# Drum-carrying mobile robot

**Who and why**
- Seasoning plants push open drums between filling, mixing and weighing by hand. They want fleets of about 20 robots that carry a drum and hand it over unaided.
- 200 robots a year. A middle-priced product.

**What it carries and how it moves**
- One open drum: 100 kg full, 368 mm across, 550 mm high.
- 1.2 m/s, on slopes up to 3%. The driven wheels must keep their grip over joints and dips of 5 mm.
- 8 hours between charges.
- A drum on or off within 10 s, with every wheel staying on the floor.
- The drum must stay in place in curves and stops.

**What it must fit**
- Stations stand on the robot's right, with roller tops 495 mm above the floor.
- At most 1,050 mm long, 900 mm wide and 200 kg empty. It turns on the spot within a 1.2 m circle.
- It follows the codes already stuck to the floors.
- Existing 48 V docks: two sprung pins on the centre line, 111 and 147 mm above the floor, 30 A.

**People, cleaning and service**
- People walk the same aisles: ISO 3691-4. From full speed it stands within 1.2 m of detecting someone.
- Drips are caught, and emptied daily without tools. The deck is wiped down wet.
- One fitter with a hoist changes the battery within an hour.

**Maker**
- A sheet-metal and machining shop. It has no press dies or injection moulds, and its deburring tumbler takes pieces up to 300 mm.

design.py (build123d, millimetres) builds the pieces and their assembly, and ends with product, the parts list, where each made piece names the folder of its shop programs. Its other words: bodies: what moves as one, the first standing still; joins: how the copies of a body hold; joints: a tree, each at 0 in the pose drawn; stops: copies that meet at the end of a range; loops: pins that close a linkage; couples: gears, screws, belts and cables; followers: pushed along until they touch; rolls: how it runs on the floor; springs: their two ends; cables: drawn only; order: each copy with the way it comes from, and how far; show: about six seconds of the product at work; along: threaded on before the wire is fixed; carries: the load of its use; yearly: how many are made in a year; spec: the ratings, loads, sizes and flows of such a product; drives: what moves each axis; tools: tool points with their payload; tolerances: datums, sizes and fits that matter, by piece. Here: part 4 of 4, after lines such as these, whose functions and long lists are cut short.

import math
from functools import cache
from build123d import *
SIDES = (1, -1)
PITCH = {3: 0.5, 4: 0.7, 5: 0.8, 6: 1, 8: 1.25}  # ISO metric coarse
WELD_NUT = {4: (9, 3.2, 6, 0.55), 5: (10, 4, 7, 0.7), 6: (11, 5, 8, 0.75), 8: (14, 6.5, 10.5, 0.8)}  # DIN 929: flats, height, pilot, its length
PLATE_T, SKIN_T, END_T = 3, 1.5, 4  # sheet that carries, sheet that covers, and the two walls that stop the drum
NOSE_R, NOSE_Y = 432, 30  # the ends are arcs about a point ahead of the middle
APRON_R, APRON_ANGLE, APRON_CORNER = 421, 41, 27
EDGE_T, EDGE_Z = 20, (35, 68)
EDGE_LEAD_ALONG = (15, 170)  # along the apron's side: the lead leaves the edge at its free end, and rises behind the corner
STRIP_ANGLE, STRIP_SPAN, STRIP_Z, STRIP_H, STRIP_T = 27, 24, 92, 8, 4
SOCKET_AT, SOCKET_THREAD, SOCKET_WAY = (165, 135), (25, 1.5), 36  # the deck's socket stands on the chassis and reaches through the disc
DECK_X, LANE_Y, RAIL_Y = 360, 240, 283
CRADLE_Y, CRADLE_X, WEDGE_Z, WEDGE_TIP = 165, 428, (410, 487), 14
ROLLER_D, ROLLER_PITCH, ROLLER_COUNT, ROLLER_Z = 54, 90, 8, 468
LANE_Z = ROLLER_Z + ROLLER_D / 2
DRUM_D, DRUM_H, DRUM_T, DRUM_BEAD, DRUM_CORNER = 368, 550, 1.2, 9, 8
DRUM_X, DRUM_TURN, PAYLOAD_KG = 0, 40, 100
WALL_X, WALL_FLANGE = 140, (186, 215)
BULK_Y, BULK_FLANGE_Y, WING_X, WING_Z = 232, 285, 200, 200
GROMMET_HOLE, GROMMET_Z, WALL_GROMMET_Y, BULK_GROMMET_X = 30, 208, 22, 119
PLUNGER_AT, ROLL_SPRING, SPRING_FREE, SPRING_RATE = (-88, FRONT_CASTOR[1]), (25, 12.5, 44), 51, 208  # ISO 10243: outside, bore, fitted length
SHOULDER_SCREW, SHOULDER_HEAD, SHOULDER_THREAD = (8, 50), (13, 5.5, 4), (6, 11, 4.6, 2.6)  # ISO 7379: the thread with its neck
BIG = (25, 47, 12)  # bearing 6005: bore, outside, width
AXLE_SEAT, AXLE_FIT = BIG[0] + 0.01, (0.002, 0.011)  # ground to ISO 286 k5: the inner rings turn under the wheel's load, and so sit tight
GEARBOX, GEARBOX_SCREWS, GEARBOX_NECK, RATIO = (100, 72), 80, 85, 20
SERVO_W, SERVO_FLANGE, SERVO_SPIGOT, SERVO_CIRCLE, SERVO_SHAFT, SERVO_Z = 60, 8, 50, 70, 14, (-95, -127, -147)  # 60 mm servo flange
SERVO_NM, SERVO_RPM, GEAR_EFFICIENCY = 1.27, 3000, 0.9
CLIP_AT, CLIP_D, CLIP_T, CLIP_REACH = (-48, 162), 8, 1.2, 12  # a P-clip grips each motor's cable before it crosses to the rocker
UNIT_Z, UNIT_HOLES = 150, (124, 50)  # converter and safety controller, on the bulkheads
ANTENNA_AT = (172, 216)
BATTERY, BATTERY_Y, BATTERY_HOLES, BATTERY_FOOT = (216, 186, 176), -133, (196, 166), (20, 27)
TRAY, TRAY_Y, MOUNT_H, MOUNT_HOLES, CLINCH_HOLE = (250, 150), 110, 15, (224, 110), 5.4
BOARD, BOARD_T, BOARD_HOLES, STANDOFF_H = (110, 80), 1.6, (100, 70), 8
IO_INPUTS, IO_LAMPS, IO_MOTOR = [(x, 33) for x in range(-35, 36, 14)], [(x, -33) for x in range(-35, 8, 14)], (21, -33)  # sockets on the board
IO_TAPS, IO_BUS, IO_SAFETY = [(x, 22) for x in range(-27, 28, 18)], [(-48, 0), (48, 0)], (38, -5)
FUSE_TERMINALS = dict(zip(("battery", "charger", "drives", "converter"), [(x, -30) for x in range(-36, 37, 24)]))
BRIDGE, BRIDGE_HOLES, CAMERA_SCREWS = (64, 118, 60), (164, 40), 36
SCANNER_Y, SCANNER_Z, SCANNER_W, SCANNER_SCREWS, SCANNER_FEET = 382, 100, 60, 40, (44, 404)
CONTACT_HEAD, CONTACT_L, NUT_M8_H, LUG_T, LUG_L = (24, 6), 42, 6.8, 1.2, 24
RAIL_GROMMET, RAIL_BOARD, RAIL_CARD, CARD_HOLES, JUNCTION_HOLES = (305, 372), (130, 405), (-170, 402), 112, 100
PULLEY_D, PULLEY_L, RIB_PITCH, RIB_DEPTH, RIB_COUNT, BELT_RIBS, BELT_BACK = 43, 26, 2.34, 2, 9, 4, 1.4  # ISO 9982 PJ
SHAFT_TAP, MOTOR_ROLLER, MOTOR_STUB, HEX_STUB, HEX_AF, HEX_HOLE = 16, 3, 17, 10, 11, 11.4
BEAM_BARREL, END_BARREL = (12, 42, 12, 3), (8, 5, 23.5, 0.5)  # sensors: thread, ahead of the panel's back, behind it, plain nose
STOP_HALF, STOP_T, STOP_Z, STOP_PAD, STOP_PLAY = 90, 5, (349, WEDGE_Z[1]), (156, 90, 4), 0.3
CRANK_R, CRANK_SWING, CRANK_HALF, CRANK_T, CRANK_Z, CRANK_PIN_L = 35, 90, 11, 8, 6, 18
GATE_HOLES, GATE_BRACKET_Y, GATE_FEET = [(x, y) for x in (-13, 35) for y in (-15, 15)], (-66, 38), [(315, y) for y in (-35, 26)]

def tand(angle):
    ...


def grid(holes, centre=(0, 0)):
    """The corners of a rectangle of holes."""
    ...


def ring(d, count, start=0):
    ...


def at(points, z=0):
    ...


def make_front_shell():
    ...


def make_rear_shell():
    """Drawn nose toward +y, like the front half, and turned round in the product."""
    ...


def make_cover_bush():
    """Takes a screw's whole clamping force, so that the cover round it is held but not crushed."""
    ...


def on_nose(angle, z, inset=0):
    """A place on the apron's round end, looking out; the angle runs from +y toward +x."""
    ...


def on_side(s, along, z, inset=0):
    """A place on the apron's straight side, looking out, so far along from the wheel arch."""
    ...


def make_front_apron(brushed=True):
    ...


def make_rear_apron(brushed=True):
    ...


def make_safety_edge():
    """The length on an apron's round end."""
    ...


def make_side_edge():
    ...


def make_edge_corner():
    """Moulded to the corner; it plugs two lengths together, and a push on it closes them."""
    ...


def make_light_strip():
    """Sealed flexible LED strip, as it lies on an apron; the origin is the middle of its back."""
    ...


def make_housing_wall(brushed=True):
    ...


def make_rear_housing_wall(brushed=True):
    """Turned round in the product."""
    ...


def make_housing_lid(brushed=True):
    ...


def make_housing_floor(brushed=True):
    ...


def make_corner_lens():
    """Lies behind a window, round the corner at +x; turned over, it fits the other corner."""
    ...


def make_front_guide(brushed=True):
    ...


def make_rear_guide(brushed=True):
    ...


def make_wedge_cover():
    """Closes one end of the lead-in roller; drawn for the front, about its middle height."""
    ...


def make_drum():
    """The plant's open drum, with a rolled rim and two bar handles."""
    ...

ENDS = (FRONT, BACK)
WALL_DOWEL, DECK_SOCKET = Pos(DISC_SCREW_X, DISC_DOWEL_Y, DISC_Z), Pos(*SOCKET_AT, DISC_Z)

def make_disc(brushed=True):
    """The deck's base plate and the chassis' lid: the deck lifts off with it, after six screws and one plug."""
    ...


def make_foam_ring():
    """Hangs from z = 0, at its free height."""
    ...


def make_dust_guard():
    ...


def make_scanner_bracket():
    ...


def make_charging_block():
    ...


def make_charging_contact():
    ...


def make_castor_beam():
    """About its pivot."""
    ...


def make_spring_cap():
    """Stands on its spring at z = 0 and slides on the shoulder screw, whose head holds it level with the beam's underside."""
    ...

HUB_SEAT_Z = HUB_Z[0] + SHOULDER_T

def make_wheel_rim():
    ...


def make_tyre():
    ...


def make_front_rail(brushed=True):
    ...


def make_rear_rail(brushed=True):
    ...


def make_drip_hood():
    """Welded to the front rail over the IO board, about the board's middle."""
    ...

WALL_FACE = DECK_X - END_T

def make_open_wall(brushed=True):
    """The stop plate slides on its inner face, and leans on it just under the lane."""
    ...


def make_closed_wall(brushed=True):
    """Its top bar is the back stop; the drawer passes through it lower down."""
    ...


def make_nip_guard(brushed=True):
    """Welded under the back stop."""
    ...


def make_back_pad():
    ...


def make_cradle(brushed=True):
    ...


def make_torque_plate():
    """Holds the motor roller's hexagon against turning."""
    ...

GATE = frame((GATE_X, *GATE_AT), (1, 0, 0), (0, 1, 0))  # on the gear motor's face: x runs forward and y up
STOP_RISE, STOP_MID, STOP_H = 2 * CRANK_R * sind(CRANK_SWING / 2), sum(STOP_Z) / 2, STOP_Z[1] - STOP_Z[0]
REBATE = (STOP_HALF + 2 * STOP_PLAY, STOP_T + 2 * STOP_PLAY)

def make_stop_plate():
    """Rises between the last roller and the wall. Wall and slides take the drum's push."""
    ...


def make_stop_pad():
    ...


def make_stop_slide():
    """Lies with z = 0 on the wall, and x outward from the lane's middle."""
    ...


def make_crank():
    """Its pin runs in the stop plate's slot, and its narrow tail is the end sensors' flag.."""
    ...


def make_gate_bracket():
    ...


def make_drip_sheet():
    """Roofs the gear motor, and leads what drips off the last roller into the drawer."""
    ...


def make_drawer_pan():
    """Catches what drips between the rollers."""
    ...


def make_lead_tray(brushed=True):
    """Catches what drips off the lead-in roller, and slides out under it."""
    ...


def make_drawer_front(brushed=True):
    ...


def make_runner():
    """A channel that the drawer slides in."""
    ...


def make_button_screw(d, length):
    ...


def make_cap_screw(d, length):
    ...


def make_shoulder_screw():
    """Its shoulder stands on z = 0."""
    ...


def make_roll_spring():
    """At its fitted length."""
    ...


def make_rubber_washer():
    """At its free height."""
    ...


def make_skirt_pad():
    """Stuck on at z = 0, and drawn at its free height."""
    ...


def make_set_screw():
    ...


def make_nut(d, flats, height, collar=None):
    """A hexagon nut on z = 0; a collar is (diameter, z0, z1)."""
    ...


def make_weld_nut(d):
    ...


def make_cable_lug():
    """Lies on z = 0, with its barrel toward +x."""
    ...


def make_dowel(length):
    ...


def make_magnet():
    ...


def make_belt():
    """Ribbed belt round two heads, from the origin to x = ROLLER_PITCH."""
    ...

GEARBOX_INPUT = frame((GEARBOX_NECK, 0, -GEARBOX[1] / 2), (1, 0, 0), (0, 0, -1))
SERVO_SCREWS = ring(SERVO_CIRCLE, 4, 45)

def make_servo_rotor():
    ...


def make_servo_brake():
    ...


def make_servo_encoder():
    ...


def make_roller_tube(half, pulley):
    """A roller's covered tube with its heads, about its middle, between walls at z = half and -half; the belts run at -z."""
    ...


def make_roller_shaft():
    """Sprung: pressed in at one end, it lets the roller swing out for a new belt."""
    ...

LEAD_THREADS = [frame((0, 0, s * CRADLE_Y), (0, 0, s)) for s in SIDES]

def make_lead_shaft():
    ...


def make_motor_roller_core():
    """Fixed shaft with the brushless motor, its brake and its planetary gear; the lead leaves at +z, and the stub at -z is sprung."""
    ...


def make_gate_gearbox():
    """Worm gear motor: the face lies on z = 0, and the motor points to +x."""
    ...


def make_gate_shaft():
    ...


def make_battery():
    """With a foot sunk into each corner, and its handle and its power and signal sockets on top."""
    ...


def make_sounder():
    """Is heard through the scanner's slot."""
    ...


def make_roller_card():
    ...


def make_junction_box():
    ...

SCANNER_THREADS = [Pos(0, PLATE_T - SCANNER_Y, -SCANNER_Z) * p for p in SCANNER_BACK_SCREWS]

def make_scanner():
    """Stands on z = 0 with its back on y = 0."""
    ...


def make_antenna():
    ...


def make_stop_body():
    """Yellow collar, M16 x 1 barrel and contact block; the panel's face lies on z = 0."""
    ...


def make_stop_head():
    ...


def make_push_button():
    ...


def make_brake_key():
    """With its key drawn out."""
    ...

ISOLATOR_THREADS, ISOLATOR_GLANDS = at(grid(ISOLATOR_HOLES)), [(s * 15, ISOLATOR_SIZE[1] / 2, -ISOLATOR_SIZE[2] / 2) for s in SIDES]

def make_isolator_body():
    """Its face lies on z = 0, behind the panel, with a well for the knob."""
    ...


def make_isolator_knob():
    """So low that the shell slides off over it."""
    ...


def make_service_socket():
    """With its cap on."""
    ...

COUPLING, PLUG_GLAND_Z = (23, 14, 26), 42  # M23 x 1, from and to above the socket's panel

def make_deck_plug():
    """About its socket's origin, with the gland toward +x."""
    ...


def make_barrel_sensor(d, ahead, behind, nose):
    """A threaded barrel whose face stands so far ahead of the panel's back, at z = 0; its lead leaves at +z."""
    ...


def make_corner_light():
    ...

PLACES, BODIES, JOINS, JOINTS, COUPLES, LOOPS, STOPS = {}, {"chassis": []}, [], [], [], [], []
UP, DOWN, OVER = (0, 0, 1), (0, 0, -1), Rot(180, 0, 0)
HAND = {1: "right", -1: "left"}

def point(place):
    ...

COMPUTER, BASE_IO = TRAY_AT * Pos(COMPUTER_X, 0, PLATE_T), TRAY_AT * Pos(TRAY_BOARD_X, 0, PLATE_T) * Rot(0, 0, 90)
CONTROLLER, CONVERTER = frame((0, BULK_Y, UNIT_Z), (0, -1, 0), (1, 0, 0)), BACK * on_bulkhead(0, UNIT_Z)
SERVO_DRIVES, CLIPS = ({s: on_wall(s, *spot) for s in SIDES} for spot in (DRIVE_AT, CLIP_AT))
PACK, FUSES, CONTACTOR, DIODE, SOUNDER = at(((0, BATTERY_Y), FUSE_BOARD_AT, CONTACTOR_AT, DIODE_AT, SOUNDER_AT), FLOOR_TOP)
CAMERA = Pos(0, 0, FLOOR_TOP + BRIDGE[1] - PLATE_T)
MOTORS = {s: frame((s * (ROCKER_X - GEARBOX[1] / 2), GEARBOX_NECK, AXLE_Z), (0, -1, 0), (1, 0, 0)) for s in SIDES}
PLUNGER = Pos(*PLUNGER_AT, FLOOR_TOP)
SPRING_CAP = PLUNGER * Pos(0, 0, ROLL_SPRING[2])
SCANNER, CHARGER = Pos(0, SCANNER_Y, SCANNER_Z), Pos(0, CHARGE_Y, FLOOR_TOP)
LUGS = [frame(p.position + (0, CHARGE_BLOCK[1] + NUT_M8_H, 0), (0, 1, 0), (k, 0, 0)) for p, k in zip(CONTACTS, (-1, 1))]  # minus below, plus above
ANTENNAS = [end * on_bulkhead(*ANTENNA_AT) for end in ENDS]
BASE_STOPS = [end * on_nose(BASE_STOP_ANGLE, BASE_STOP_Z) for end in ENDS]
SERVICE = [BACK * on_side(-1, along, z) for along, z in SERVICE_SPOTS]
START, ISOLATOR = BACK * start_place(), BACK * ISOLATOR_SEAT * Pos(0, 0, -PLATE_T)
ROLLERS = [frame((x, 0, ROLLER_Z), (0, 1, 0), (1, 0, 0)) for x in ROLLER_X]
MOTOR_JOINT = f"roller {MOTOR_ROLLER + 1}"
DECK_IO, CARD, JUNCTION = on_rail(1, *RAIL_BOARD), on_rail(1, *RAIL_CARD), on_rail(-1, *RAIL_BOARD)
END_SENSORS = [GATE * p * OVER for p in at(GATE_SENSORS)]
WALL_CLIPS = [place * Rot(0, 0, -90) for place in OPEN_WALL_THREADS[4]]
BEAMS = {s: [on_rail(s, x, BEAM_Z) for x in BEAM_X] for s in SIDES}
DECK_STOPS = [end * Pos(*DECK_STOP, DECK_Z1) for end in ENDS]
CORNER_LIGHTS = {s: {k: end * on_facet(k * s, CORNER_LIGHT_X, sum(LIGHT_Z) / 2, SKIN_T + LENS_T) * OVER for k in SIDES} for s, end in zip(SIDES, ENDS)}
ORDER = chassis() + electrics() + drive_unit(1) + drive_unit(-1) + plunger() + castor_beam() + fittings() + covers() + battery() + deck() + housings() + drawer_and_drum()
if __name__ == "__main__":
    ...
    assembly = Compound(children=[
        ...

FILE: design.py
        *[place * make_servo_brake() for place in PLACES["Servo brake"]],  # Servo brake
        *[place * make_servo_encoder() for place in PLACES["Servo encoder"]],  # Servo encoder
        *[place * make_servo_rotor() for place in PLACES["Servo rotor"]],  # Servo rotor
        *[place * make_cap_screw(5, 16) for place in PLACES["Cap screw M5x16"]],  # Cap screw M5x16
        *[place * make_wheel_rim() for place in PLACES["Wheel rim"]],  # Wheel rim
        *[place * make_tyre() for place in PLACES["Tyre"]],  # Tyre
        *[place * make_cap_screw(6, 16) for place in PLACES["Wheel screw"]],  # Wheel screw
        *[place * make_cap_screw(8, 20) for place in PLACES["Cap screw M8x20"]],  # Cap screw M8x20
        *[place * make_roll_spring() for place in PLACES["Roll spring"]],  # Roll spring
        *[place * make_spring_cap() for place in PLACES["Spring cap"]],  # Spring cap
        *[place * make_shoulder_screw() for place in PLACES["Shoulder screw"]],  # Shoulder screw
        *[place * make_castor_beam() for place in PLACES["Castor beam"]],  # Castor beam
        *[place * make_dust_guard() for place in PLACES["Dust guard"]],  # Dust guard
        *[place * make_sounder() for place in PLACES["Sounder"]],  # Sounder
        *[place * make_scanner_bracket() for place in PLACES["Scanner bracket"]],  # Scanner bracket
        *[place * make_scanner() for place in PLACES["Scanner"]],  # Scanner
        *[place * make_button_screw(5, 10) for place in PLACES["Button screw M5x10"]],  # Button screw M5x10
        *[place * make_charging_block() for place in PLACES["Charging block"]],  # Charging block
        *[place * make_charging_contact() for place in PLACES["Charging contact"]],  # Charging contact
        *[place * make_nut(8, 13, NUT_M8_H) for place in PLACES["Nut M8"]],  # Nut M8
        *[place * make_cable_lug() for place in PLACES["Cable lug"]],  # Cable lug
        *[place * make_button_screw(6, 25) for place in PLACES["Button screw M6x25"]],  # Button screw M6x25
        *[place * make_antenna() for place in PLACES["Antenna"]],  # Antenna
        *[place * make_nut(6, 10, 5.2, (9.4, 5.2, 7)) for place in PLACES["Lock nut M6"]],  # Lock nut M6
        *[place * make_front_apron() for place in PLACES["Front apron"]],  # Front apron
        *[place * make_safety_edge() for place in PLACES["Safety edge"]],  # Safety edge
        *[place * make_side_edge() for place in PLACES["Side edge"]],  # Side edge
        *[place * make_edge_corner() for place in PLACES["Edge corner"]],  # Edge corner
        *[place * make_light_strip() for place in PLACES["Light strip"]],  # Light strip
        *[place * make_stop_body() for place in PLACES["Stop body"]],  # Stop body
        *[place * make_stop_head() for place in PLACES["Stop head"]],  # Stop head
        *[place * make_nut(16, 19, 2.5) for place in PLACES["Panel nut"]],  # Panel nut
        *[place * make_rear_apron() for place in PLACES["Rear apron"]],  # Rear apron
        *[place * make_push_button() for place in PLACES["Push button"]],  # Push button
        *[place * make_brake_key() for place in PLACES["Brake key"]],  # Brake key
        *[place * make_service_socket() for place in PLACES["Service socket"]],  # Service socket
        *[place * make_isolator_body() for place in PLACES["Isolator body"]],  # Isolator body
        *[place * make_isolator_knob() for place in PLACES["Isolator knob"]],  # Isolator knob
        *[place * make_skirt_pad() for place in PLACES["Skirt pad"]],  # Skirt pad
        *[place * make_front_shell() for place in PLACES["Front shell"]],  # Front shell
        *[place * make_rear_shell() for place in PLACES["Rear shell"]],  # Rear shell
        *[place * make_rubber_washer() for place in PLACES["Rubber washer"]],  # Rubber washer
        *[place * make_cover_bush() for place in PLACES["Cover bush"]],  # Cover bush
        *[place * make_battery() for place in PLACES["Battery"]],  # Battery
        *[place * make_cap_screw(6, 35) for place in PLACES["Cap screw M6x35"]],  # Cap screw M6x35
        *[place * make_disc() for place in PLACES["Disc"]],  # Disc
        *[place * make_foam_ring() for place in PLACES["Foam ring"]],  # Foam ring
        *[place * make_weld_nut(4) for place in PLACES["Stainless weld nut M4"]],  # Stainless weld nut M4
        *[place * make_weld_nut(5) for place in PLACES["Stainless weld nut M5"]],  # Stainless weld nut M5
        *[place * make_weld_nut(6) for place in PLACES["Stainless weld nut M6"]],  # Stainless weld nut M6
        *[place * make_front_rail() for place in PLACES["Front rail"]],  # Front rail
        *[place * make_drip_hood() for place in PLACES["Drip hood"]],  # Drip hood
        *[place * make_motor_roller_core() for place in PLACES["Motor roller core"]],  # Motor roller core
        *[place * make_roller_tube(RAIL_Y, PULLEY_L) for place in PLACES["Motor roller tube"]],  # Motor roller tube
        *[place * make_rear_rail() for place in PLACES["Rear rail"]],  # Rear rail
        *[place * make_button_screw(8, 16) for place in PLACES["Button screw M8x16"]],  # Button screw M8x16
        *[place * make_torque_plate() for place in PLACES["Torque plate"]],  # Torque plate
        *[place * make_nut(12, 18, 6) for place in PLACES["Nut M12x1"]],  # Nut M12x1
        *[place * make_runner() for place in PLACES["Runner"]],  # Runner
        *[place * make_open_wall() for place in PLACES["Open wall"]],  # Open wall
        *[place * make_cradle() for place in PLACES["Cradle"]],  # Cradle
        *[place * make_stop_plate() for place in PLACES["Stop plate"]],  # Stop plate
        *[place * make_stop_pad() for place in PLACES["Stop pad"]],  # Stop pad
        *[place * make_stop_slide() for place in PLACES["Stop slide"]],  # Stop slide
        *[place * make_button_screw(5, 14) for place in PLACES["Button screw M5x14"]],  # Button screw M5x14
        *[place * make_gate_bracket() for place in PLACES["Gate bracket"]],  # Gate bracket
        *[place * make_gate_gearbox() for place in PLACES["Gate gearbox"]],  # Gate gearbox
        *[place * make_gate_shaft() for place in PLACES["Gate shaft"]],  # Gate shaft
        *[place * make_barrel_sensor(*END_BARREL) for place in PLACES["End sensor"]],  # End sensor
        *[place * make_nut(8, 13, 4) for place in PLACES["Nut M8x1"]],  # Nut M8x1
        *[place * make_crank() for place in PLACES["Crank"]],  # Crank
        *[place * make_dowel(CRANK_PIN_L) for place in PLACES["Crank pin"]],  # Crank pin
        *[place * make_set_screw() for place in PLACES["Set screw"]],  # Set screw
        *[place * make_button_screw(5, 12) for place in PLACES["Button screw M5x12"]],  # Button screw M5x12
        *[place * make_drip_sheet() for place in PLACES["Drip sheet"]],  # Drip sheet
        *[place * make_button_screw(5, 16) for place in PLACES["Button screw M5x16"]],  # Button screw M5x16
        *[place * make_closed_wall() for place in PLACES["Closed wall"]],  # Closed wall
        *[place * make_nip_guard() for place in PLACES["Nip guard"]],  # Nip guard
        *[place * make_back_pad() for place in PLACES["Back pad"]],  # Back pad
        *[place * make_magnet() for place in PLACES["Magnet"]],  # Magnet
        *[place * make_roller_tube(RAIL_Y, PULLEY_L) for place in PLACES["Roller tube"]],  # Roller tube
        *[place * make_roller_shaft() for place in PLACES["Roller shaft"]],  # Roller shaft
        *[place * make_belt() for place in PLACES["Belt"]],  # Belt
        *[place * make_roller_tube(CRADLE_Y, 0) for place in PLACES["Lead tube"]],  # Lead tube
        *[place * make_lead_shaft() for place in PLACES["Lead shaft"]],  # Lead shaft
        *[place * make_roller_card() for place in PLACES["Roller card"]],  # Roller card
        *[place * make_junction_box() for place in PLACES["Junction box"]],  # Junction box
        *[place * make_barrel_sensor(*BEAM_BARREL) for place in PLACES["Beam receiver"]],  # Beam receiver
        *[place * make_front_guide() for place in PLACES["Front guide"]],  # Front guide
        *[place * make_housing_wall() for place in PLACES["Housing wall"]],  # Housing wall
        *[place * make_rear_housing_wall() for place in PLACES["Rear housing wall"]],  # Rear housing wall
        *[place * make_housing_lid() for place in PLACES["Housing lid"]],  # Housing lid
        *[place * make_housing_floor() for place in PLACES["Housing floor"]],  # Housing floor
        *[place * make_corner_lens() for place in PLACES["Blue lens"]],  # Blue lens
        *[place * make_corner_light() for place in PLACES["Corner light"]],  # Corner light
        *[place * make_corner_lens() for place in PLACES["Clear lens"]],  # Clear lens
        *[place * make_barrel_sensor(*BEAM_BARREL) for place in PLACES["Beam sender"]],  # Beam sender
        *[place * make_rear_guide() for place in PLACES["Rear guide"]],  # Rear guide
        *[place * make_wedge_cover() for place in PLACES["Wedge cover"]],  # Wedge cover
        *[place * make_deck_plug() for place in PLACES["Deck plug"]],  # Deck plug
        *[place * make_drawer_pan() for place in PLACES["Drawer pan"]],  # Drawer pan
        *[place * make_drawer_front() for place in PLACES["Drawer front"]],  # Drawer front
        *[place * make_lead_tray() for place in PLACES["Lead tray"]],  # Lead tray
        *[place * make_drum() for place in PLACES["Drum"]],  # Drum
    ])


def made(material, finish, folder=None, **words):
    return {"material": material, "finish": finish, **({"folder": folder} if folder else {}), **words}


def bought(name, finish=None, grams=None, material=None, *threads, **words):
    given = {"finish": finish, "grams": grams, "material": material, "threads": list(threads)}
    return {"bought": name, **{k: v for k, v in given.items() if v}, **words}


def thread(male, d, start, end, pitch=None, place=Pos()):
    """Along the z of place."""
    return {"male": male, "d": d, "pitch": pitch or PITCH[d], "from": point(place * Pos(0, 0, start)), "to": point(place * Pos(0, 0, end))}


def tapped(places, d, depth, pitch=None):
    return [thread(False, d, 0, -depth, pitch, place) for place in places]


def weld_nut(d, grade, finish, material):
    flats, height, _, pilot = WELD_NUT[d]
    return bought(f"hexagon weld nut DIN 929 M{d}, {grade}", finish, round(flats**2 * height / 200, 1), material, thread(False, d, -pilot, height))


STEEL, STAINLESS, ALLOY, SHEET_ALLOY = "mild steel S235", "stainless steel 304", "aluminium 6061-T6", "aluminium 5052-H32"
BLACK, BRUSHED, ZINC, ORANGE, PLASTIC, RUBBER = "black paint", "stainless steel", "zinc steel", "#f4640f plastic", "black plastic", "black rubber"

MADE = {
    "Floor plate": made(STEEL, BLACK), "Side wall": made(STEEL, BLACK), "Bulkhead": made(STEEL, BLACK), "Splash wall": made(STEEL, BLACK), "Disc": made(ALLOY, BLACK),
    "Front apron": made(STEEL, BLACK), "Rear apron": made(STEEL, BLACK), "Front shell": made("ABS", ORANGE), "Rear shell": made("ABS", ORANGE),
    "Seam bracket": made(STEEL, BLACK), "Cover bush": made(STAINLESS, BRUSHED), "Spring cap": made("steel C45", ZINC),
    "Dust guard": made(STEEL, BLACK), "Tray": made(SHEET_ALLOY, "aluminium"), "Camera bridge": made(SHEET_ALLOY, "aluminium"), "Scanner bracket": made(STEEL, BLACK),
    "Charging block": made("acetal (POM)", PLASTIC), "Charging contact": made("brass C360", "nickel"),
    "Rocker": made(STEEL, BLACK), "Castor beam": made(STEEL, BLACK), "Castor pad": made(STEEL, BLACK),
    "Pivot seat": made(ALLOY, "aluminium"), "Pivot pin": made("steel C45", ZINC), "Bearing spacer": made(ALLOY, "aluminium"), "Bearing housing": made(ALLOY, "aluminium"),
    "Axle": made("steel C45", ZINC), "Axle sleeve": made(ALLOY, "aluminium"), "Wheel rim": made(ALLOY, BLACK), "Tyre": made("rubber NR", RUBBER),
    "Front rail": made(STAINLESS, BRUSHED), "Rear rail": made(STAINLESS, BRUSHED), "Open wall": made(STAINLESS, BRUSHED), "Closed wall": made(STAINLESS, BRUSHED),
    "Cradle": made(STAINLESS, BRUSHED), "Back pad": made("rubber EPDM", RUBBER), "Torque plate": made(STAINLESS, BRUSHED),
    "Nip guard": made(STAINLESS, BRUSHED), "Drip hood": made(STAINLESS, BRUSHED), "Drip sheet": made(STAINLESS, BRUSHED),
    "Gate bracket": made(STAINLESS, BRUSHED), "Crank": made(STAINLESS, BRUSHED),
    "Stop plate": made(STAINLESS, BRUSHED), "Stop pad": made("rubber EPDM", RUBBER), "Stop slide": made("acetal (POM)", PLASTIC),
    "Runner": made("acetal (POM)", "white plastic"), "Drawer pan": made(STAINLESS, BRUSHED), "Drawer front": made("stainless steel 430", BRUSHED), "Lead tray": made("stainless steel 430", BRUSHED),
    "Front guide": made(STAINLESS, BRUSHED), "Rear guide": made(STAINLESS, BRUSHED), "Wedge cover": made(STAINLESS, BRUSHED),
    "Housing wall": made(STAINLESS, BRUSHED), "Rear housing wall": made(STAINLESS, BRUSHED), "Housing lid": made(STAINLESS, BRUSHED), "Housing floor": made(STAINLESS, BRUSHED),
    "Blue lens": made("acrylic", "#2050f0 plastic", "corner_lens"), "Clear lens": made("acrylic", "clear", "corner_lens"),
    "IO board": made("FR4", "green plastic"), "Fuse board": made("FR4", "green plastic"),
}

CASTOR = "heavy-duty twin-wheel swivel castor for AGVs, top plate 100 x 85, 100 high, two ball-bearing wheels 75 x 22 polyurethane on aluminium, 200 kg"
REDUCER = "right-angle hypoid gearbox 20:1, hollow shaft 20 mm, 75 N m peak, for a 60 mm servo flange"
SERVO = "servo motor 48 V 400 W, 3000 rpm, 1.27 N m, 60 mm flange, with 24 V brake and two-channel safety encoder, SIL 2, PL d, two outputs"
DRUM_MOTOR = "motor roller 24 V 35 W, 48:1, with spring-applied holding brake 5 N m, 50 mm stainless tube, 2 mm rubber, PJ head, sprung 11 mm hexagon, IP66"
IDLER = "conveyor roller 50 x 1.5 stainless, 2 mm NBR, PJ head, sealed 6002 bearings, sprung 11 mm hexagon shaft, 566 between frames"
LEAD_IDLER = "conveyor roller 50 x 1.5 stainless, 2 mm NBR, sealed 6002 bearings, shaft tapped M8, 330 between frames"
CONTACT_EDGE = "self-adhesive rubber safety contact edge 33 x 20"
WORM = "self-locking worm gear motor 24 V 12 W, 10 rpm, 3.5 N m, 8 mm D-shaft, IP65"
MOUNT = "rubber buffer mount 15 x 15 M4, two studs 10 mm"
E_STOP = "emergency stop button 16 mm, twist to release, 2 NC contacts, 24 V 3 A, IP65"
ISOLATING = "rotary battery isolator switch 60 V DC 100 A, 2 poles, 2 positions 0-1, low knob, IP65"
SCREW_NORMS = {"Cap": "ISO4762", "Button": "ISO7380"}  # screws without a lock nut are set with medium threadlocker; it cracks ABS, so the shell's go in dry
BEAM_THREAD = thread(True, 12, BEAM_BARREL[3] - BEAM_BARREL[1], BEAM_BARREL[2], 1)

BOUGHT = {
    **{name: bought(f"{SCREW_NORMS[name.split()[0]]} {name.split()[-1]}", BRUSHED, None, STAINLESS) for name in PLACES if " screw M" in name},
    "Wheel screw": bought("ISO4762 M6x16", "blackened steel"),
    "Set screw": bought("ISO4026 M4x8", BRUSHED, None, STAINLESS),
    "Nut M8": bought("ISO4032 M8", BRUSHED, None, STAINLESS),
    "Nut M8x1": bought("ISO4035 M8x1", BRUSHED, None, STAINLESS),
    "Nut M12x1": bought("ISO4035 M12x1", BRUSHED, None, STAINLESS),
    **{f"Lock nut M{d}": bought(f"ISO10511 M{d}", BRUSHED, None, STAINLESS) for d in (4, 6)},
    **{f"Steel weld nut M{d}": weld_nut(d, "steel", BLACK, STEEL) for d in (4, 5, 8)},
    **{f"Stainless weld nut M{d}": weld_nut(d, "A2", BRUSHED, STAINLESS) for d in (4, 5, 6)},
    "Panel nut": bought("thin panel nut M16x1, hexagon 19, 2.5 thick, brass", "nickel", 2, "brass C360", thread(False, 16, 0, 2.5, 1)),
    "Clinch nut": bought("CLINCH M4"),
    "Socket nut": bought("thin panel nut M25x1.5, hexagon 30, 4 thick, brass", "nickel", 10, "brass C360", thread(False, SOCKET_THREAD[0], 0, 4, SOCKET_THREAD[1])),
    "Cable lug": bought("crimp cable lug, tinned copper, 6 mm2, M8 hole", "nickel", 3, "copper"),
    "Dowel": bought("ISO2338 6x16"),
    "Crank pin": bought(f"ISO2338 6x{CRANK_PIN_L}", BRUSHED, None, STAINLESS),
    "Magnet": bought("MAGNET 15x3"),
    "Standoff": bought("board pillar M3 x 8, with stud and tapped hole, brass", "brass", 2, "brass C360", thread(True, 3, 0, -6), thread(False, 3, STANDOFF_H, STANDOFF_H - 6)),
    **{f"{ring} ring 6005": bought("BEARING 6005") for ring in ("Inner", "Outer")},  # sealed on both sides
    "Shaft circlip": bought("shaft circlip DIN 471 25 x 1.2, groove 23.9 x 1.3", "blackened steel", 2, "spring steel", flexible=True),
    "Bore circlip": bought("bore circlip DIN 472 47 x 1.75, groove 49.5 x 1.85", "blackened steel", 7, "spring steel", flexible=True),
    "Key": bought("parallel key DIN6885 A 6 x 6 x 28, steel C45", "steel", 8, "steel C45"),
    "Shaft seal": bought("rotary shaft seal 30 x 47 x 7, type AS, nbr", RUBBER, 13, "rubber NBR"),
    "Grommet": bought("push-in rubber grommet for a 30 mm hole, bore 24, 3 mm panel", RUBBER, 3, "rubber EPDM"),
    "Foam ring": bought("self-adhesive soft EPDM foam strip 12 x 7, laid as a ring", RUBBER, 14, "foam"),
    "Cable clip": bought("screw-down nylon cable clamp for an 8 mm cable, M4", PLASTIC, 0.75, "PA6"),
    "Bump stop": bought("rubber buffer 15 x 10 with M4 stud", RUBBER, 5, "rubber NR", thread(True, 4, 0, -6)),
    "Mount foot": bought(MOUNT, ZINC, 3, STEEL, thread(True, 4, 0, -10)),
    "Mount rubber": bought(MOUNT, RUBBER, 2, "rubber NR"),
    "Mount top": bought(MOUNT, ZINC, 3, STEEL, thread(True, 4, MOUNT_H, MOUNT_H + 10)),
    "Castor plate": bought(CASTOR, ZINC, 530, STEEL),
    "Castor fork": bought(CASTOR, ZINC, 500, STEEL),
    "Castor wheel": bought(CASTOR, "dark grey plastic", 190, "TPU"),
    "Roll spring": bought(f"compression die spring ISO 10243 25 x 12.5, extra heavy, free length {SPRING_FREE}, {SPRING_RATE} N/mm", "yellow paint", 80, "spring steel"),
    "Shoulder screw": bought("shoulder screw 8 x 50, M6, ISO 7379, 12.9", "blackened steel", 27, "alloy steel 42CrMo4", thread(True, 6, -SHOULDER_THREAD[3], -SHOULDER_THREAD[1])),
    "Rubber washer": bought("flat rubber washer 10 x 18 x 3, EPDM", RUBBER, 0.6, "rubber EPDM"),
    "Skirt pad": bought("self-adhesive rubber bumper 16 x 9", RUBBER, 1.5, "rubber"),
    "Belt": bought("elastic ribbed belt 4PJ314", RUBBER, 8, "rubber EPDM"),
    "Gearbox case": bought(REDUCER, "aluminium", 1600, "aluminium A380", *tapped(at(grid((GEARBOX_SCREWS, GEARBOX_SCREWS))), 8, 16), *tapped([GEARBOX_INPUT * p for p in at(SERVO_SCREWS)], 5, 11)),
    "Gearbox output": bought(REDUCER, "steel", 780, "alloy steel 42CrMo4"),
    "Gearbox input": bought(REDUCER, "steel", 190, "alloy steel 42CrMo4"),
    "Servo stator": bought(SERVO, BLACK, 850, ALLOY),
    "Servo rotor": bought(SERVO, "steel", 450, "steel C45"),
    "Servo brake": bought(SERVO, BLACK, 420, STEEL),
    "Servo encoder": bought(SERVO, PLASTIC, 80, "PBT-GF30"),
    "Motor roller tube": bought(DRUM_MOTOR, RUBBER, 1500, STAINLESS),
    "Motor roller core": bought(DRUM_MOTOR, BRUSHED, 1700, STAINLESS, thread(True, 12, RAIL_Y, RAIL_Y + MOTOR_STUB, 1)),
    "Roller tube": bought(IDLER, RUBBER, 1300, STAINLESS),
    "Roller shaft": bought(IDLER, BRUSHED, 540, STAINLESS),
    "Lead tube": bought(LEAD_IDLER, RUBBER, 800, STAINLESS),
    "Lead shaft": bought(LEAD_IDLER, BRUSHED, 320, STAINLESS, *tapped(LEAD_THREADS, 8, SHAFT_TAP)),
    "Gate gearbox": bought(WORM, ZINC, 390, "zinc", *tapped(at(GATE_HOLES), 4, 6)),
    "Gate shaft": bought(WORM, "steel", 19, "steel C45"),
    "Battery": bought("lithium iron phosphate battery pack 48 V 30 Ah, 60 A, with fuse, protection board, thermistors, on/off input and CAN", "dark grey paint", 15000, STEEL),
    "Isolator body": bought(ISOLATING, PLASTIC, 240, "PBT-GF30 V0", *tapped(ISOLATOR_THREADS, 4, 8)),
    "Isolator knob": bought(ISOLATING, "red plastic", 12, "PA6"),
    "Blocking diode": bought("blocking diode module 100 V 50 A, insulated base", PLASTIC, 90, "PBT-GF30 V0"),
    "Servo drive": bought("servo drive 48 V, 12 A rated, 36 A peak, CANopen, two-channel safe torque off SIL 3, PL e, quick-stop input, IP54", BLACK, 380, ALLOY),
    "Converter": bought("DC converter 48 V to 24 V 10 A, 240 W", "aluminium", 320, ALLOY),
    "Safety controller": bought("programmable safety controller 24 V 6 W, PL d, 16 inputs, 2 inputs for 8k2 edges, 2 safety encoder inputs with safe stop 1 and safely limited speed, 6 two-channel outputs 2 A, 2 force-guided contacts 8 A, CAN", "yellow plastic", 420, "PA6 V0"),
    "Computer": bought("fanless navigation computer 24 V 20 W, with radio, inertial sensor, CAN and Ethernet", BLACK, 750, ALLOY),
    "Contactor": bought("DC contactor 48 V 80 A, coil 24 V 3 W", PLASTIC, 180, "PBT-GF30 V0"),
    "Roller card": bought("motor roller driver card 24 V, 2 A rated, 5 A peak, brake output, IP65", "grey plastic", 150, "PC V0"),
    "Junction box": bought("sensor junction box 24 V, 7 M8 sockets, IP67", PLASTIC, 90, "PBT-GF30"),
    "Camera": bought("floor code camera 24 V 4 W, with ring light, Ethernet", BLACK, 220, ALLOY, *tapped(at(grid((CAMERA_SCREWS, CAMERA_SCREWS))), 4, 7)),
    "Scanner": bought("safety laser scanner 24 V 4 W, PL d, 270 degrees, 4 switchable fields, two safety outputs, IP65", PLASTIC, 260, "PC", *tapped(SCANNER_THREADS, 4, 7)),
    "Antenna": bought("dual-band stub antenna, M6 stud, with coaxial lead", PLASTIC, 15, "ABS", thread(True, 6, 0, -12)),
    "Sounder": bought("warning sounder 24 V 0.5 W, 85 dB, IP65", PLASTIC, 30, "ABS"),
    "Safety edge": bought(f"{CONTACT_EDGE}, 600 long, least bend radius 300, 24 V, with a socket at each end", RUBBER, 270, "rubber EPDM"),
    "Side edge": bought(f"{CONTACT_EDGE}, 200 long, 24 V, with a socket at each end, and an end plug with the lead or the 8k2 resistor", RUBBER, 90, "rubber EPDM"),
    "Edge corner": bought("self-adhesive moulded corner connector for a contact edge 33 x 20", RUBBER, 20, "rubber EPDM"),
    "Light strip": bought("self-adhesive sealed LED strip 24 V 1.5 W, 8 x 4", "white plastic", 8, "silicone"),
    "Corner light": bought("self-adhesive LED module 24 V 1 W, IP67", "white plastic", 8, "PC"),
    "Stop body": bought(E_STOP, "yellow plastic", 14, "PA6", thread(True, 16, 0, -12, 1)),
    "Stop head": bought(E_STOP, "#e8401c plastic", 6, "PA6"),
    "Push button": bought("push button 16 mm, stainless, 24 V 2 A, IP65", BRUSHED, 16, STAINLESS, thread(True, 16, 0, -12, 1)),
    "Brake key": bought("key switch 16 mm, 3 change-over contacts, 24 V 2 A, key trapped when turned, IP65", BRUSHED, 22, STAINLESS, thread(True, 16, 0, -12, 1)),

    "Service socket": bought("panel socket 16 mm with cap, 2 poles, 24 V 4 A, IP67", "nickel", 18, "brass C360", thread(True, 16, 0, -12, 1)),
    "Deck socket": bought("hybrid panel socket M23, 4 poles 20 A and 8 signal poles, keyed, IP67", "nickel", 75, "zinc", thread(True, SOCKET_THREAD[0], 0, -12, SOCKET_THREAD[1]), thread(True, *COUPLING, 1)),
    "Deck plug": bought("hybrid elbow plug M23, 4 poles 20 A and 8 signal poles, keyed, two-hole gland, IP67", "nickel", 130, "zinc", thread(False, *COUPLING, 1)),
    "Beam sender": bought("through-beam sensor M12x1, sender, 24 V 20 mA, IP67", BRUSHED, 25, STAINLESS, BEAM_THREAD),
    "Beam receiver": bought("through-beam sensor M12x1, receiver, 24 V PNP, IP67", BRUSHED, 25, STAINLESS, BEAM_THREAD),
    "End sensor": bought("inductive proximity sensor M8x1, flush, 2 mm, 24 V PNP, IP67", BRUSHED, 10, STAINLESS, thread(True, 8, END_BARREL[3] - END_BARREL[1], END_BARREL[2], 1)),
    "Drum": bought("stainless ingredient drum 60 litres, 370 x 550", BRUSHED, 8900, STAINLESS, prop=True),
}

# ---------------------------------------------------------------- harness
#
# 48 V from the battery (own 60 A fuse and protection board), both poles through the isolator, to the fuse board. Its branches are the charging
#   contacts (40 A fuse in a 60 A holder, 6 mm2 leads for 90 degrees, behind the blocking diode), the contactor and through it both servo drives (30 A fuse, 4 mm2), and the converter (10 A fuse).
#   These are blade fuses, changed with the rear shell slid off and the deck in place.
#   Travel at 1.2 m/s, 0.5 m/s2 and 3% of slope takes 9 A; the drives' peak, 59 A together, is limited to a tenth of a second.
# 24 V, 10 A from the converter to the base's IO board. Its self-resetting fuses feed the computer and the drives' logic (3 A), sensors and
#   lights (1.1 A), the safety controller with brakes, coil and sounder (2 A), and the deck's motors (6 A). The computer feeds camera and scanner.
# The deck's motor rail runs through the controller's two 8 A contacts in series, to the roller card (2 A, 5 A peak, with the roller's
#   brake) and the load stop's bridge (0.53 A); the two never run together. One plug carries both rails, CAN and the stop loop to the deck.
# Each motor has a cable from its drive to its phases and one to its encoder, and a third from the encoder straight to the safety controller.
#   CAN joins computer, battery, drives, safety controller, both IO boards and the roller card; the computer and the card terminate it.
# The safety controller reads four stop buttons (three loops of two channels), the scanner's two outputs, both edges on its 8k2 inputs,
#   the reset button, the brake key, and both channels of each safety encoder. One cable to each drive carries quick stop and both channels
#   of safe torque off. It picks the scanner's field by the faster wheel: 1.2 m long at 1.2 m/s, down to 0.1 m at a station. Channels that
#   disagree, or a wheel too fast for the field, make an emergency stop.
# Scanner: a monitored stop (safe stop 1). The drives ramp down at 1 m/s2; at standstill, 0.15 m/s above the ramp or after 1.3 s, the controller
#   sets safe torque off and closes the brakes. With 0.1 s to respond, the robot stands within 0.84 m, or 1.02 m if a drive fails.
#   It goes on by itself 2 s after the field is clear. The deck keeps its supply.
# Button or edge: an emergency stop, held until the reset button is pressed. The drives brake; at standstill or after 0.6 s the controller sets
#   safe torque off, drops the contactor and opens both poles of the brakes' supply. The deck's rail opens at once, and the roller's brake closes.
# The robot drives nose first. It backs only the last 100 mm into the charger, sounding, at a monitored 0.05 m/s:
#   the tail's edge switches in 3 mm and the robot stands 3 mm later, within the 9 mm that the edge stands proud of the shell.
# It turns on the spot only at marked places with 0.5 m free round its 1.01 m circle, after 2 s of sounder and lights. The turning field reaches
#   0.3 m beyond that circle, from one front corner of the deck to the other. Flanks and tail lie outside it, so the controller holds the wheels
#   to 0.18 m/s, which is 0.3 m/s at the corners; the drives are limited to 10 N m, 120 N at a corner, and a wheel held back for 0.2 s stops the turn.
# Both wheel brakes hang on the brake key, not on the drives. Turned, it holds safe torque off and opens them from the 24 V rail or,
#   with a flat battery, from a hand-held 24 V pack in the service socket; the robot is then pushed with about 100 N.
# Of the two buttons in the side, one switches the battery on and off, the other is the reset. The one in the tail starts a job.
# The deck's IO board reads three light beams and two end sensors, and drives the load stop and the corner lights. The beams slow the drum
#   to creep near either stop and halt it in the middle, where the braked rollers hold it. When the lower end is reported, the stop is 7 mm under the lane.
# The cables are drawn one by one, without the ties that bundle them

CABLES = []
SLOTS = [(0, 0), *ring(15, 6)]  # side by side in a grommet


def cable(d, *corners, ends_on="chassis"):
    """Runs straight from corner to corner, with a bend of up to four diameters at each."""
    p = [Vector(c) for c in corners]
    legs = [b - a for a, b in zip(p, p[1:])]
    ways = [leg.normalized() for leg in legs]
    reach = [0, *[4 * d * tand(a.get_angle(b) / 2) for a, b in zip(ways, ways[1:])], 0]
    room = [min(1, 0.96 * leg.length / (a + b + 0.01)) for leg, a, b in zip(legs, reach, reach[1:])]
    points = [(p[0], ways[0])]
    for k in range(1, len(legs)):
        r = reach[k] * min(room[k - 1 : k + 1])
        points += [(p[k] - ways[k - 1] * r, ways[k - 1]), (p[k] + ways[k] * r, ways[k])] * (r > 0.5)
    points.append((p[-1], ways[-1]))
    bodies = ["chassis"] * (len(points) - 2) + [ends_on] * 2
    CABLES.append({"d": d, "finish": RUBBER, "through": [[body, [round(v, 1) for v in where], [round(v, 3) for v in way]] for body, (where, way) in zip(bodies, points)]})


def out_of(place, spot, way, length):
    """A terminal and the first corner of its lead, from a unit's own coordinates."""
    return [(place * Pos(Vector(spot) + Vector(way) * k)).position for k in (0, length)]


def plug(board, socket, length):
    return out_of(board, (*socket, STANDOFF_H + BOARD_T + 5), UP, length)


def behind(place, depth, length=22):
    return out_of(place, (0, 0, -depth), DOWN, length)


def rise(corners, z):
    return [*corners, (*tuple(corners[-1])[:2], z)]


def bulkhead_way(s, k, slot, outside=36, inside=28):
    """Inward through the grommet on side k of the front (1) or rear (-1) bulkhead."""
    return [(k * BULK_GROMMET_X + slot[0], s * y, GROMMET_Z + slot[1]) for y in (BULK_Y + outside, BULK_Y - inside)]


def past_battery(k, slot, z, y=-20):
    """In from the tail and along side k of the battery, which so lifts out freely; then down to z, under the wall's grommets."""
    outside, (x, _, level) = bulkhead_way(-1, k, slot)
    return [outside, (x, BATTERY_Y, level), (x, BATTERY_Y + 70, z), (x, y, z)]


def wall_way(s, k, slot, outside, inside=WALL_X - 24):
    """Inward through a side wall's front (1) or rear (-1) grommet."""
    return [(s * x, k * WALL_GROMMET_Y + slot[0], GROMMET_Z + slot[1]) for x in (outside, inside)]


def rail_way(s, slot, outside=40):
    """Outward through a rail's grommet."""
    return [(RAIL_GROMMET[0] + slot[0], s * (RAIL_Y + y), RAIL_GROMMET[1] + slot[1]) for y in (-40, outside)]


def terminal(x, row, z):
    """Down from z to a terminal in the front (0) or rear (1) row on top of the safety controller."""
    return out_of(CONTROLLER, (x, 41, 20 + 14 * row), (0, 1, 0), z - UNIT_Z - 41)[::-1]


def power_cables():
    fuse = lambda name, length, shift=0: plug(FUSES, (FUSE_TERMINALS[name][0] + shift, FUSE_TERMINALS[name][1]), length)
    stud = lambda k, y, length: out_of(CONTACTOR, (12 * k, y, 62), UP, length)
    lug = lambda k, length: out_of(LUGS[k], (LUG_L, 0, 3), (1, 0, 0), length)
    diode = lambda k, length: out_of(DIODE, (9 * k, 0, 26), UP, length)
    load, feed = (out_of(ISOLATOR, (x, y + 10, z), (0, 1, 0), length) for (x, y, z), length in zip(ISOLATOR_GLANDS, (34, 42)))
    cable(10, *out_of(PACK, (-85, 0, BATTERY[2] + 14), (0, -1, 0), 26), *bulkhead_way(-1, -1, (0, 4.5), 100)[::-1], (-200, -340, 212), *feed[::-1])
    cable(10, *load, (-190, -318, 176), (-136, -356, 216), *fuse("battery", 172)[::-1])
    cable(5, *lug(0, 30), *fuse("charger", 63, -2.5)[::-1])
    cable(5, *lug(1, 47), *diode(1, 40)[::-1])
    cable(5, *diode(-1, 26), (-20, -388, 84), *fuse("charger", 36, 2.5)[::-1])
    cable(9, *fuse("drives", 86), *stud(-1, 0, 38)[::-1])
    cable(5, *fuse("converter", 34), *out_of(CONVERTER, (-12, -41, 17), (0, -1, 0), 27)[::-1])
    for k, (s, drive) in enumerate(SERVO_DRIVES.items()):
        rocker, motor = f"{HAND[s]} rocker", MOTORS[s]
        cable(9, *stud(1, -4.5 * s, 55), *out_of(drive, (-46 * s, -42, 16), (-s, 0, 0), 139 + 4.5 * s)[::-1])
        gripped = out_of(CLIPS[s], (-14 * s, -CLIP_REACH, CLIP_T + CLIP_D / 2), (s, 0, 0), 32)
        cable(CLIP_D, *out_of(drive, (46 * s, -42, 12), (s, 0, 0), 12), *gripped, (s * 166, 0, 180), (s * 200, 50, 192), *out_of(motor, (0, SERVO_W / 2 + 14, -75), (0, 1, 0), 52)[::-1], ends_on=rocker)
        encoder = lambda x, length: out_of(motor, (s * x, SERVO_W / 2 + 10, -137), (0, 1, 0), length)[::-1]
        cable(5, *out_of(drive, (20 * s, 38, 15), (s, 0, 0), 50), (s * 206, 40, 226), *encoder(6, 74), ends_on=rocker)
        cable(5, *terminal(-12 * k, 0, 234)[::-1], (-12 * k, 110, 234), *wall_way(s, 1, (6, -5), WALL_X + 30, 90)[::-1], (s * 176, 100, 194), *encoder(-6, 52), ends_on=rocker)
        cable(5, out_of(drive, (57 * s, 16, 13), UP, 0)[0], *wall_way(s, -1, SLOTS[4], WALL_X + 14), *plug(BASE_IO, IO_TAPS[k], 134 - 8 * k)[::-1])
        cable(5, out_of(drive, (57 * s, 4, 13), UP, 0)[0], *wall_way(s, -1, SLOTS[6], WALL_X + 18), (s * 44, 70, 208), *terminal(s * 44, 1, 212))
        key = rise(out_of(SERVICE[2], (5 * s, 0, -24), DOWN, 16), 200 + 4 * s)
        across = [*wall_way(1, -1, SLOTS[2], WALL_X + 56), *wall_way(-1, -1, SLOTS[2], WALL_X + 44)[::-1]] * (s < 0)
        cable(3, *key, *across, (s * 214, 50, 206), *out_of(motor, (0, SERVO_W / 2 + 10, -111), (0, 1, 0), 66)[::-1], ends_on=rocker)
    trunk = out_of(CONVERTER, (12, -41, 17), (0, -1, 0), 22)
    cable(6, *trunk, (84, -252, 87), (84, -280, 200), *past_battery(1, SLOTS[5], 168, -10), *plug(BASE_IO, IO_BUS[0], 100)[::-1])
    cable(7, *plug(BASE_IO, IO_SAFETY, 22), *out_of(CONTROLLER, (20, -41, 27), (0, -1, 0), 22)[::-1])
    cable(4, *out_of(PACK, (36, 44, BATTERY[2] + 8), (0, 1, 0), 40), (36, 20, 200), *plug(BASE_IO, IO_TAPS[2], 134)[::-1])
    deck_side = lambda x, z: out_of(DECK_SOCKET, (x, -10, z), (0, -1, 0), 30)
    cable(8, *deck_side(0, -28), *wall_way(1, 1, (-2, 4), SOCKET_AT[0] + 4, WALL_X - 44), (70, 110, 196), *plug(BASE_IO, IO_BUS[1], 110)[::-1])
    cable(4, *deck_side(-4, -19), *wall_way(1, 1, (7, 3), SOCKET_AT[0] - 9), (60, 150, 228), *terminal(32, 1, 222))


def base_cables():
    port = lambda y, length: out_of(COMPUTER, (-59, y, 22), (-1, 0, 0), length)
    cable(5, *rise(port(-36, 18), 130), *out_of(CAMERA, (0, 25, -18), (0, 1, 0), 32)[::-1])
    cable(4, *rise(port(-12, 18), 116), *plug(BASE_IO, IO_TAPS[3], 50)[::-1])
    for s, antenna in zip(SIDES, ANTENNAS):
        cable(3, *rise(port(12 + 4 * s, 18), 164 - 12 * s), *wall_way(s, s, (-1, -7) if s > 0 else SLOTS[0], WALL_X + 46)[::-1], (s * (WALL_X + 48), s * 180, ANTENNA_AT[1]), *behind(antenna, 12, 14)[::-1])
    scanner = lambda k: [*out_of(SCANNER, (k * SCANNER_W / 2, 18, 18), (k, 0, 0), 32), (k * 62, 350, SCANNER_Z + 18), (k * 62, 340, 200)]
    cable(5, *scanner(-1), *bulkhead_way(1, -1, SLOTS[0], inside=86), *port(36, 18)[::-1])
    cable(5, *scanner(1), *bulkhead_way(1, 1, SLOTS[4], inside=20), *terminal(44, 0, 210))
    cable(3, *out_of(SOUNDER, (17, 0, 16), (1, 0, 0), 28), (48, 336, 214), *bulkhead_way(1, 1, SLOTS[3], inside=20), *terminal(36, 0, 218))
    cable(4, *out_of(CONTACTOR, (22, 0, 26), (1, 0, 0), 13), (92, -304, 208), *past_battery(1, SLOTS[3], 180), (4, 60, 184), (4, 150, 218), *terminal(4, 1, 218))
    front, rear = (rise(behind(stop, 26), 196) for stop in BASE_STOPS)
    cable(4, *front, *bulkhead_way(1, 1, SLOTS[2], inside=20), *terminal(28, 0, 227))
    cable(4, *rear, *past_battery(-1, SLOTS[5], 168), (-30, 60, 184), (-30, 150, 218), *terminal(-30, 1, 218))
    lead, riser = (on_side(1, along, sum(EDGE_Z) / 2) for along in EDGE_LEAD_ALONG)
    front, rear = (rise([*behind(end * lead, 0), behind(end * riser, 0)[1]], 186) for end in ENDS)
    cable(3, *front, (115, 300, 194), *bulkhead_way(1, 1, SLOTS[0], inside=26), (60, 204, 232), *terminal(20, 0, 232))
    cable(3, *rear, (-115, -300, 194), *past_battery(-1, SLOTS[6], 180), (-20, 50, 184), (-20, 150, 218), *terminal(-20, 1, 218))
    for s, end in zip(SIDES, ENDS):
        for k in SIDES:
            strip, slot = behind(end * on_nose(k * s * STRIP_ANGLE, STRIP_Z), 0), (8 * k, -1.5)
            inward = bulkhead_way(1, k, slot, inside=44) if s > 0 else past_battery(k, slot, 156, 40)
            cable(3, *strip, (k * 126, s * 385, STRIP_Z + 8), (k * 126, s * 372, 196), *inward, *plug(BASE_IO, IO_LAMPS[(1 + k) // 2 + 1 + s], 72 + 5 * k + 10 * s)[::-1])
    cable(3, *behind(START, 24), (70, -400, 214), *past_battery(1, SLOTS[2], 190, -26), (25, 20, 172), *plug(BASE_IO, IO_INPUTS[0], 104)[::-1])
    service = lambda k, length, z, slot, outside: [*rise(behind(SERVICE[k], 24, length), z), *wall_way(1, -1, slot, WALL_X + outside)]
    cable(3, *service(0, 12, 176, SLOTS[5], 36), (100, -26, 218), *out_of(PACK, (50, 44, BATTERY[2] + 8), (0, 1, 0), 40)[::-1])
    cable(3, *service(1, 20, 186, SLOTS[0], 66), (96, 10, 232), (22, 120, 230), *terminal(22, 1, 226))
    cable(5, *service(2, 22, 214, SLOTS[1], 80), (84, 16, 216), (13, 100, 216), *terminal(13, 1, 216))
    cable(3, *behind(SERVICE[3], 24, 13), *out_of(SERVICE[2], (0, -5, -24), DOWN, 13)[::-1])


def deck_cables():
    def gripped(clip, aside=0, above=0):
        """From front to rear through a clip."""
        return out_of(clip, (-7, aside - CLIP_REACH, CLIP_T + CLIP_D / 2 + above), (1, 0, 0), 14)

    def riser(y, aside, above, slot, outside):
        """From the plug, under the drawer, up behind its end, along the open wall's flange and out through the front rail."""
        gland, (ahead, _) = out_of(DECK_SOCKET, (48, y, PLUG_GLAND_Z), (1, 0, 0), 24), gripped(WALL_CLIPS[0], aside, above)
        inner, outer = rail_way(1, slot, outside)
        return [*rise([*gland, (ahead.X, ahead.Y - 46 - above, gland[0].Z)], ahead.Z), ahead + (0, 12, 0), (inner[0], RAIL_Y - 20, inner[2]), outer]

    def crossing(k):
        front, rear = (gripped(clip, 2 * k) for clip in WALL_CLIPS[1:])
        return [(RAIL_GROMMET[0] + 6 + 4 * k, 180, RAIL_GROMMET[1] - 5), front[0] + (0, 12, 0), rear[1] - (0, 12, 0)]

    def light(s, k):
        return out_of(CORNER_LIGHTS[s][k], (0, 0, 5), UP, 14)

    socket = lambda k, length: out_of(JUNCTION, (12 * k, 0, 26), UP, length)[::-1]
    under_stop = lambda stop, x: [(stop * Pos(x, 0, z)).position for z in (-70, -26)]
    cable(8, *riser(3, 0, 0, (-6, 3), 50), *plug(DECK_IO, IO_BUS[0], 40)[::-1])
    cable(4, *riser(-5, -3, 8, (0, 9), 26), *under_stop(DECK_STOPS[0], 3))
    cable(4, *under_stop(DECK_STOPS[0], -3)[::-1], *rail_way(1, (7, -5), 36)[::-1], *crossing(1), *rail_way(-1, (7, -5), 56), (-200, -345, 450), *under_stop(DECK_STOPS[1], 0))
    cable(6, *plug(DECK_IO, IO_BUS[1], 44), *out_of(CARD, (0, 31, 12), (0, 1, 0), 40)[::-1])
    cable(5, *out_of(ROLLERS[MOTOR_ROLLER], (0, 0, RAIL_Y + MOTOR_STUB), UP, 22), *out_of(CARD, (-32, 31, 12), (0, 1, 0), 32)[::-1])
    cable(4, *plug(DECK_IO, IO_LAMPS[0], 24), *rail_way(1, (0, -9), 28)[::-1], *crossing(-1), *rail_way(-1, (-3, -8), 44), *socket(-3, 42))
    cable(4, *out_of(GATE, (94.4, 0, -16.5), (1, 0, 0), 58), *rail_way(1, (7, 5), 60), *plug(DECK_IO, IO_MOTOR, 44)[::-1])
    for k, sensor in enumerate(END_SENSORS):
        tail = out_of(sensor, (0, 0, END_BARREL[2] + 5), UP, 10)
        cable(3, *tail, (tail[1].X, 90, RAIL_GROMMET[1] - 8 * k), *rail_way(1, (3 - k, 1 - 5 * k), 56 + 10 * k), *plug(DECK_IO, IO_INPUTS[1 + k], 52 + 6 * k)[::-1])
    for k, (receiver, sender) in enumerate(zip(BEAMS[1], BEAMS[-1])):
        tail = lambda place: out_of(place, (0, 0, BEAM_BARREL[2] + 5), UP, 10)
        cable(3, *tail(receiver), *plug(DECK_IO, IO_INPUTS[(0, 4, 5)[k]], 28)[::-1])
        cable(3, *tail(sender), *socket(k - 1, 18 + 6 * k))
    for k in SIDES:
        cable(3, *light(1, k), *plug(DECK_IO, IO_LAMPS[2 + (1 - k) // 2], 72)[::-1])
        cable(3, *light(-1, k), *socket(-2 if k > 0 else 3, 36))


for harness in (power_cables, base_cables, deck_cables):
    harness()

WHEEL_NM, WHEEL_SPEED = SERVO_NM * RATIO * GEAR_EFFICIENCY, SERVO_RPM * 6 / RATIO
FEED = 200
KNOCK = 650  # N: a full drum that meets a stop at creep speed, and three times the rollers' stall force
DRUM_STRIKES, STOP_LEANS, STOP_FOOT = (LANE_Z + STOP_Z[1] + STOP_RISE) / 2 + 2, STOP_Z[1] - 2 * END_T, STOP_Z[0] + STOP_RISE
STOP_KICK = KNOCK * (DRUM_STRIKES - STOP_LEANS) / (STOP_LEANS - STOP_FOOT)  # the raised plate's foot, on the slides' lips

product = {
    "name": "Mobile robot with a roller deck",
    "yearly": 200,
    "pieces": {**{name: {"folder": name.lower().replace(" ", "_"), **words} for name, words in MADE.items()}, **BOUGHT},
    "bodies": BODIES,
    "joins": JOINS,
    "joints": JOINTS,
    "stops": STOPS,
    "couples": COUPLES,
    "loops": LOOPS,
    "followers": [{"joint": "plunger", "between": ["Spring cap-1", "Castor beam-1"], "toward": 1}],
    "springs": [{"copy": "Roll spring-1", "from": ["chassis", point(PLUNGER)], "to": ["plunger", point(SPRING_CAP)]}],
    "rolls": {"along": [0, 1, 0], "wheels": [["right wheel", "Tyre-1"], ["left wheel", "Tyre-2"], *[[j, c] for j in BODIES for c in BODIES[j] if c.startswith("Castor wheel")]]},
    "drives": [
        *[{"joint": f"{HAND[s]} wheel", "by": [f"Servo stator-{k}", f"Servo rotor-{k}"], "rated": round(WHEEL_NM, 1), "peak": round(3 * WHEEL_NM, 1), "speed": WHEEL_SPEED, "brake": True} for k, s in enumerate(SIDES, 1)],
        {"joint": MOTOR_JOINT, "by": ["Motor roller core-1", "Motor roller tube-1"], "rated": 2.42, "peak": 5.85, "speed": 750, "brake": True},
        {"joint": "load stop", "by": ["Gate gearbox-1", "Gate shaft-1"], "rated": 3.5, "peak": 3.5, "speed": 60},
    ],
    "tools": [{"on": "Drum-1", "at": [DRUM_X, 0, LANE_Z + DRUM_H / 2], "payload_kg": PAYLOAD_KG}],
    "carries": [{"on": ["Drum-1"], "newtons": 10 * PAYLOAD_KG}],
    "cables": CABLES,
    "tolerances": {"Axle": {"features": [{"at": [AXLE_SEAT / 2, 0, HUB_SEAT_Z + BIG[2] / 2], "size": [round(BIG[0] + limit - AXLE_SEAT, 3) for limit in AXLE_FIT], "ra": 0.8}]}},
    "order": ORDER,
    "show": [
        {"light": True, "seconds": 0.3},
        {"move": {"load stop": CRANK_SWING}, "seconds": 1.5},
        {"move": {"roll": 500}, "seconds": 1.6},
        {"move": {"load stop": 0}, "seconds": 1.5},
        {"move": {MOTOR_JOINT: math.degrees(2 * FEED / ROLLER_D), "drum": FEED}, "seconds": 1},
        {"move": {MOTOR_JOINT: 0, "drum": 0}, "seconds": 1},
    ],
    "spec": {
        "size": [2 * (NOSE_Y + APRON_R + EDGE_T), None, None],
        "grams": 159000,  # an estimate: 150 kg and the empty drum
        "volts": 48, "watts": 1040, "run_hours": 8,
        "loads": [
            {"on": "Closed wall-1", "newtons": KNOCK, "way": [-1, 0, 0], "at": [END_T - DECK_X, 0, DRUM_STRIKES]},
            {"on": "Open wall-1", "newtons": round(KNOCK + STOP_KICK), "way": [1, 0, 0], "at": [WALL_FACE, 0, STOP_LEANS]},
            {"on": "Stop slide-1", "newtons": round(STOP_KICK / 2), "way": [-1, 0, 0], "at": [WALL_FACE - REBATE[1], STOP_HALF - 5, round(STOP_FOOT)]},
        ],
    },
}
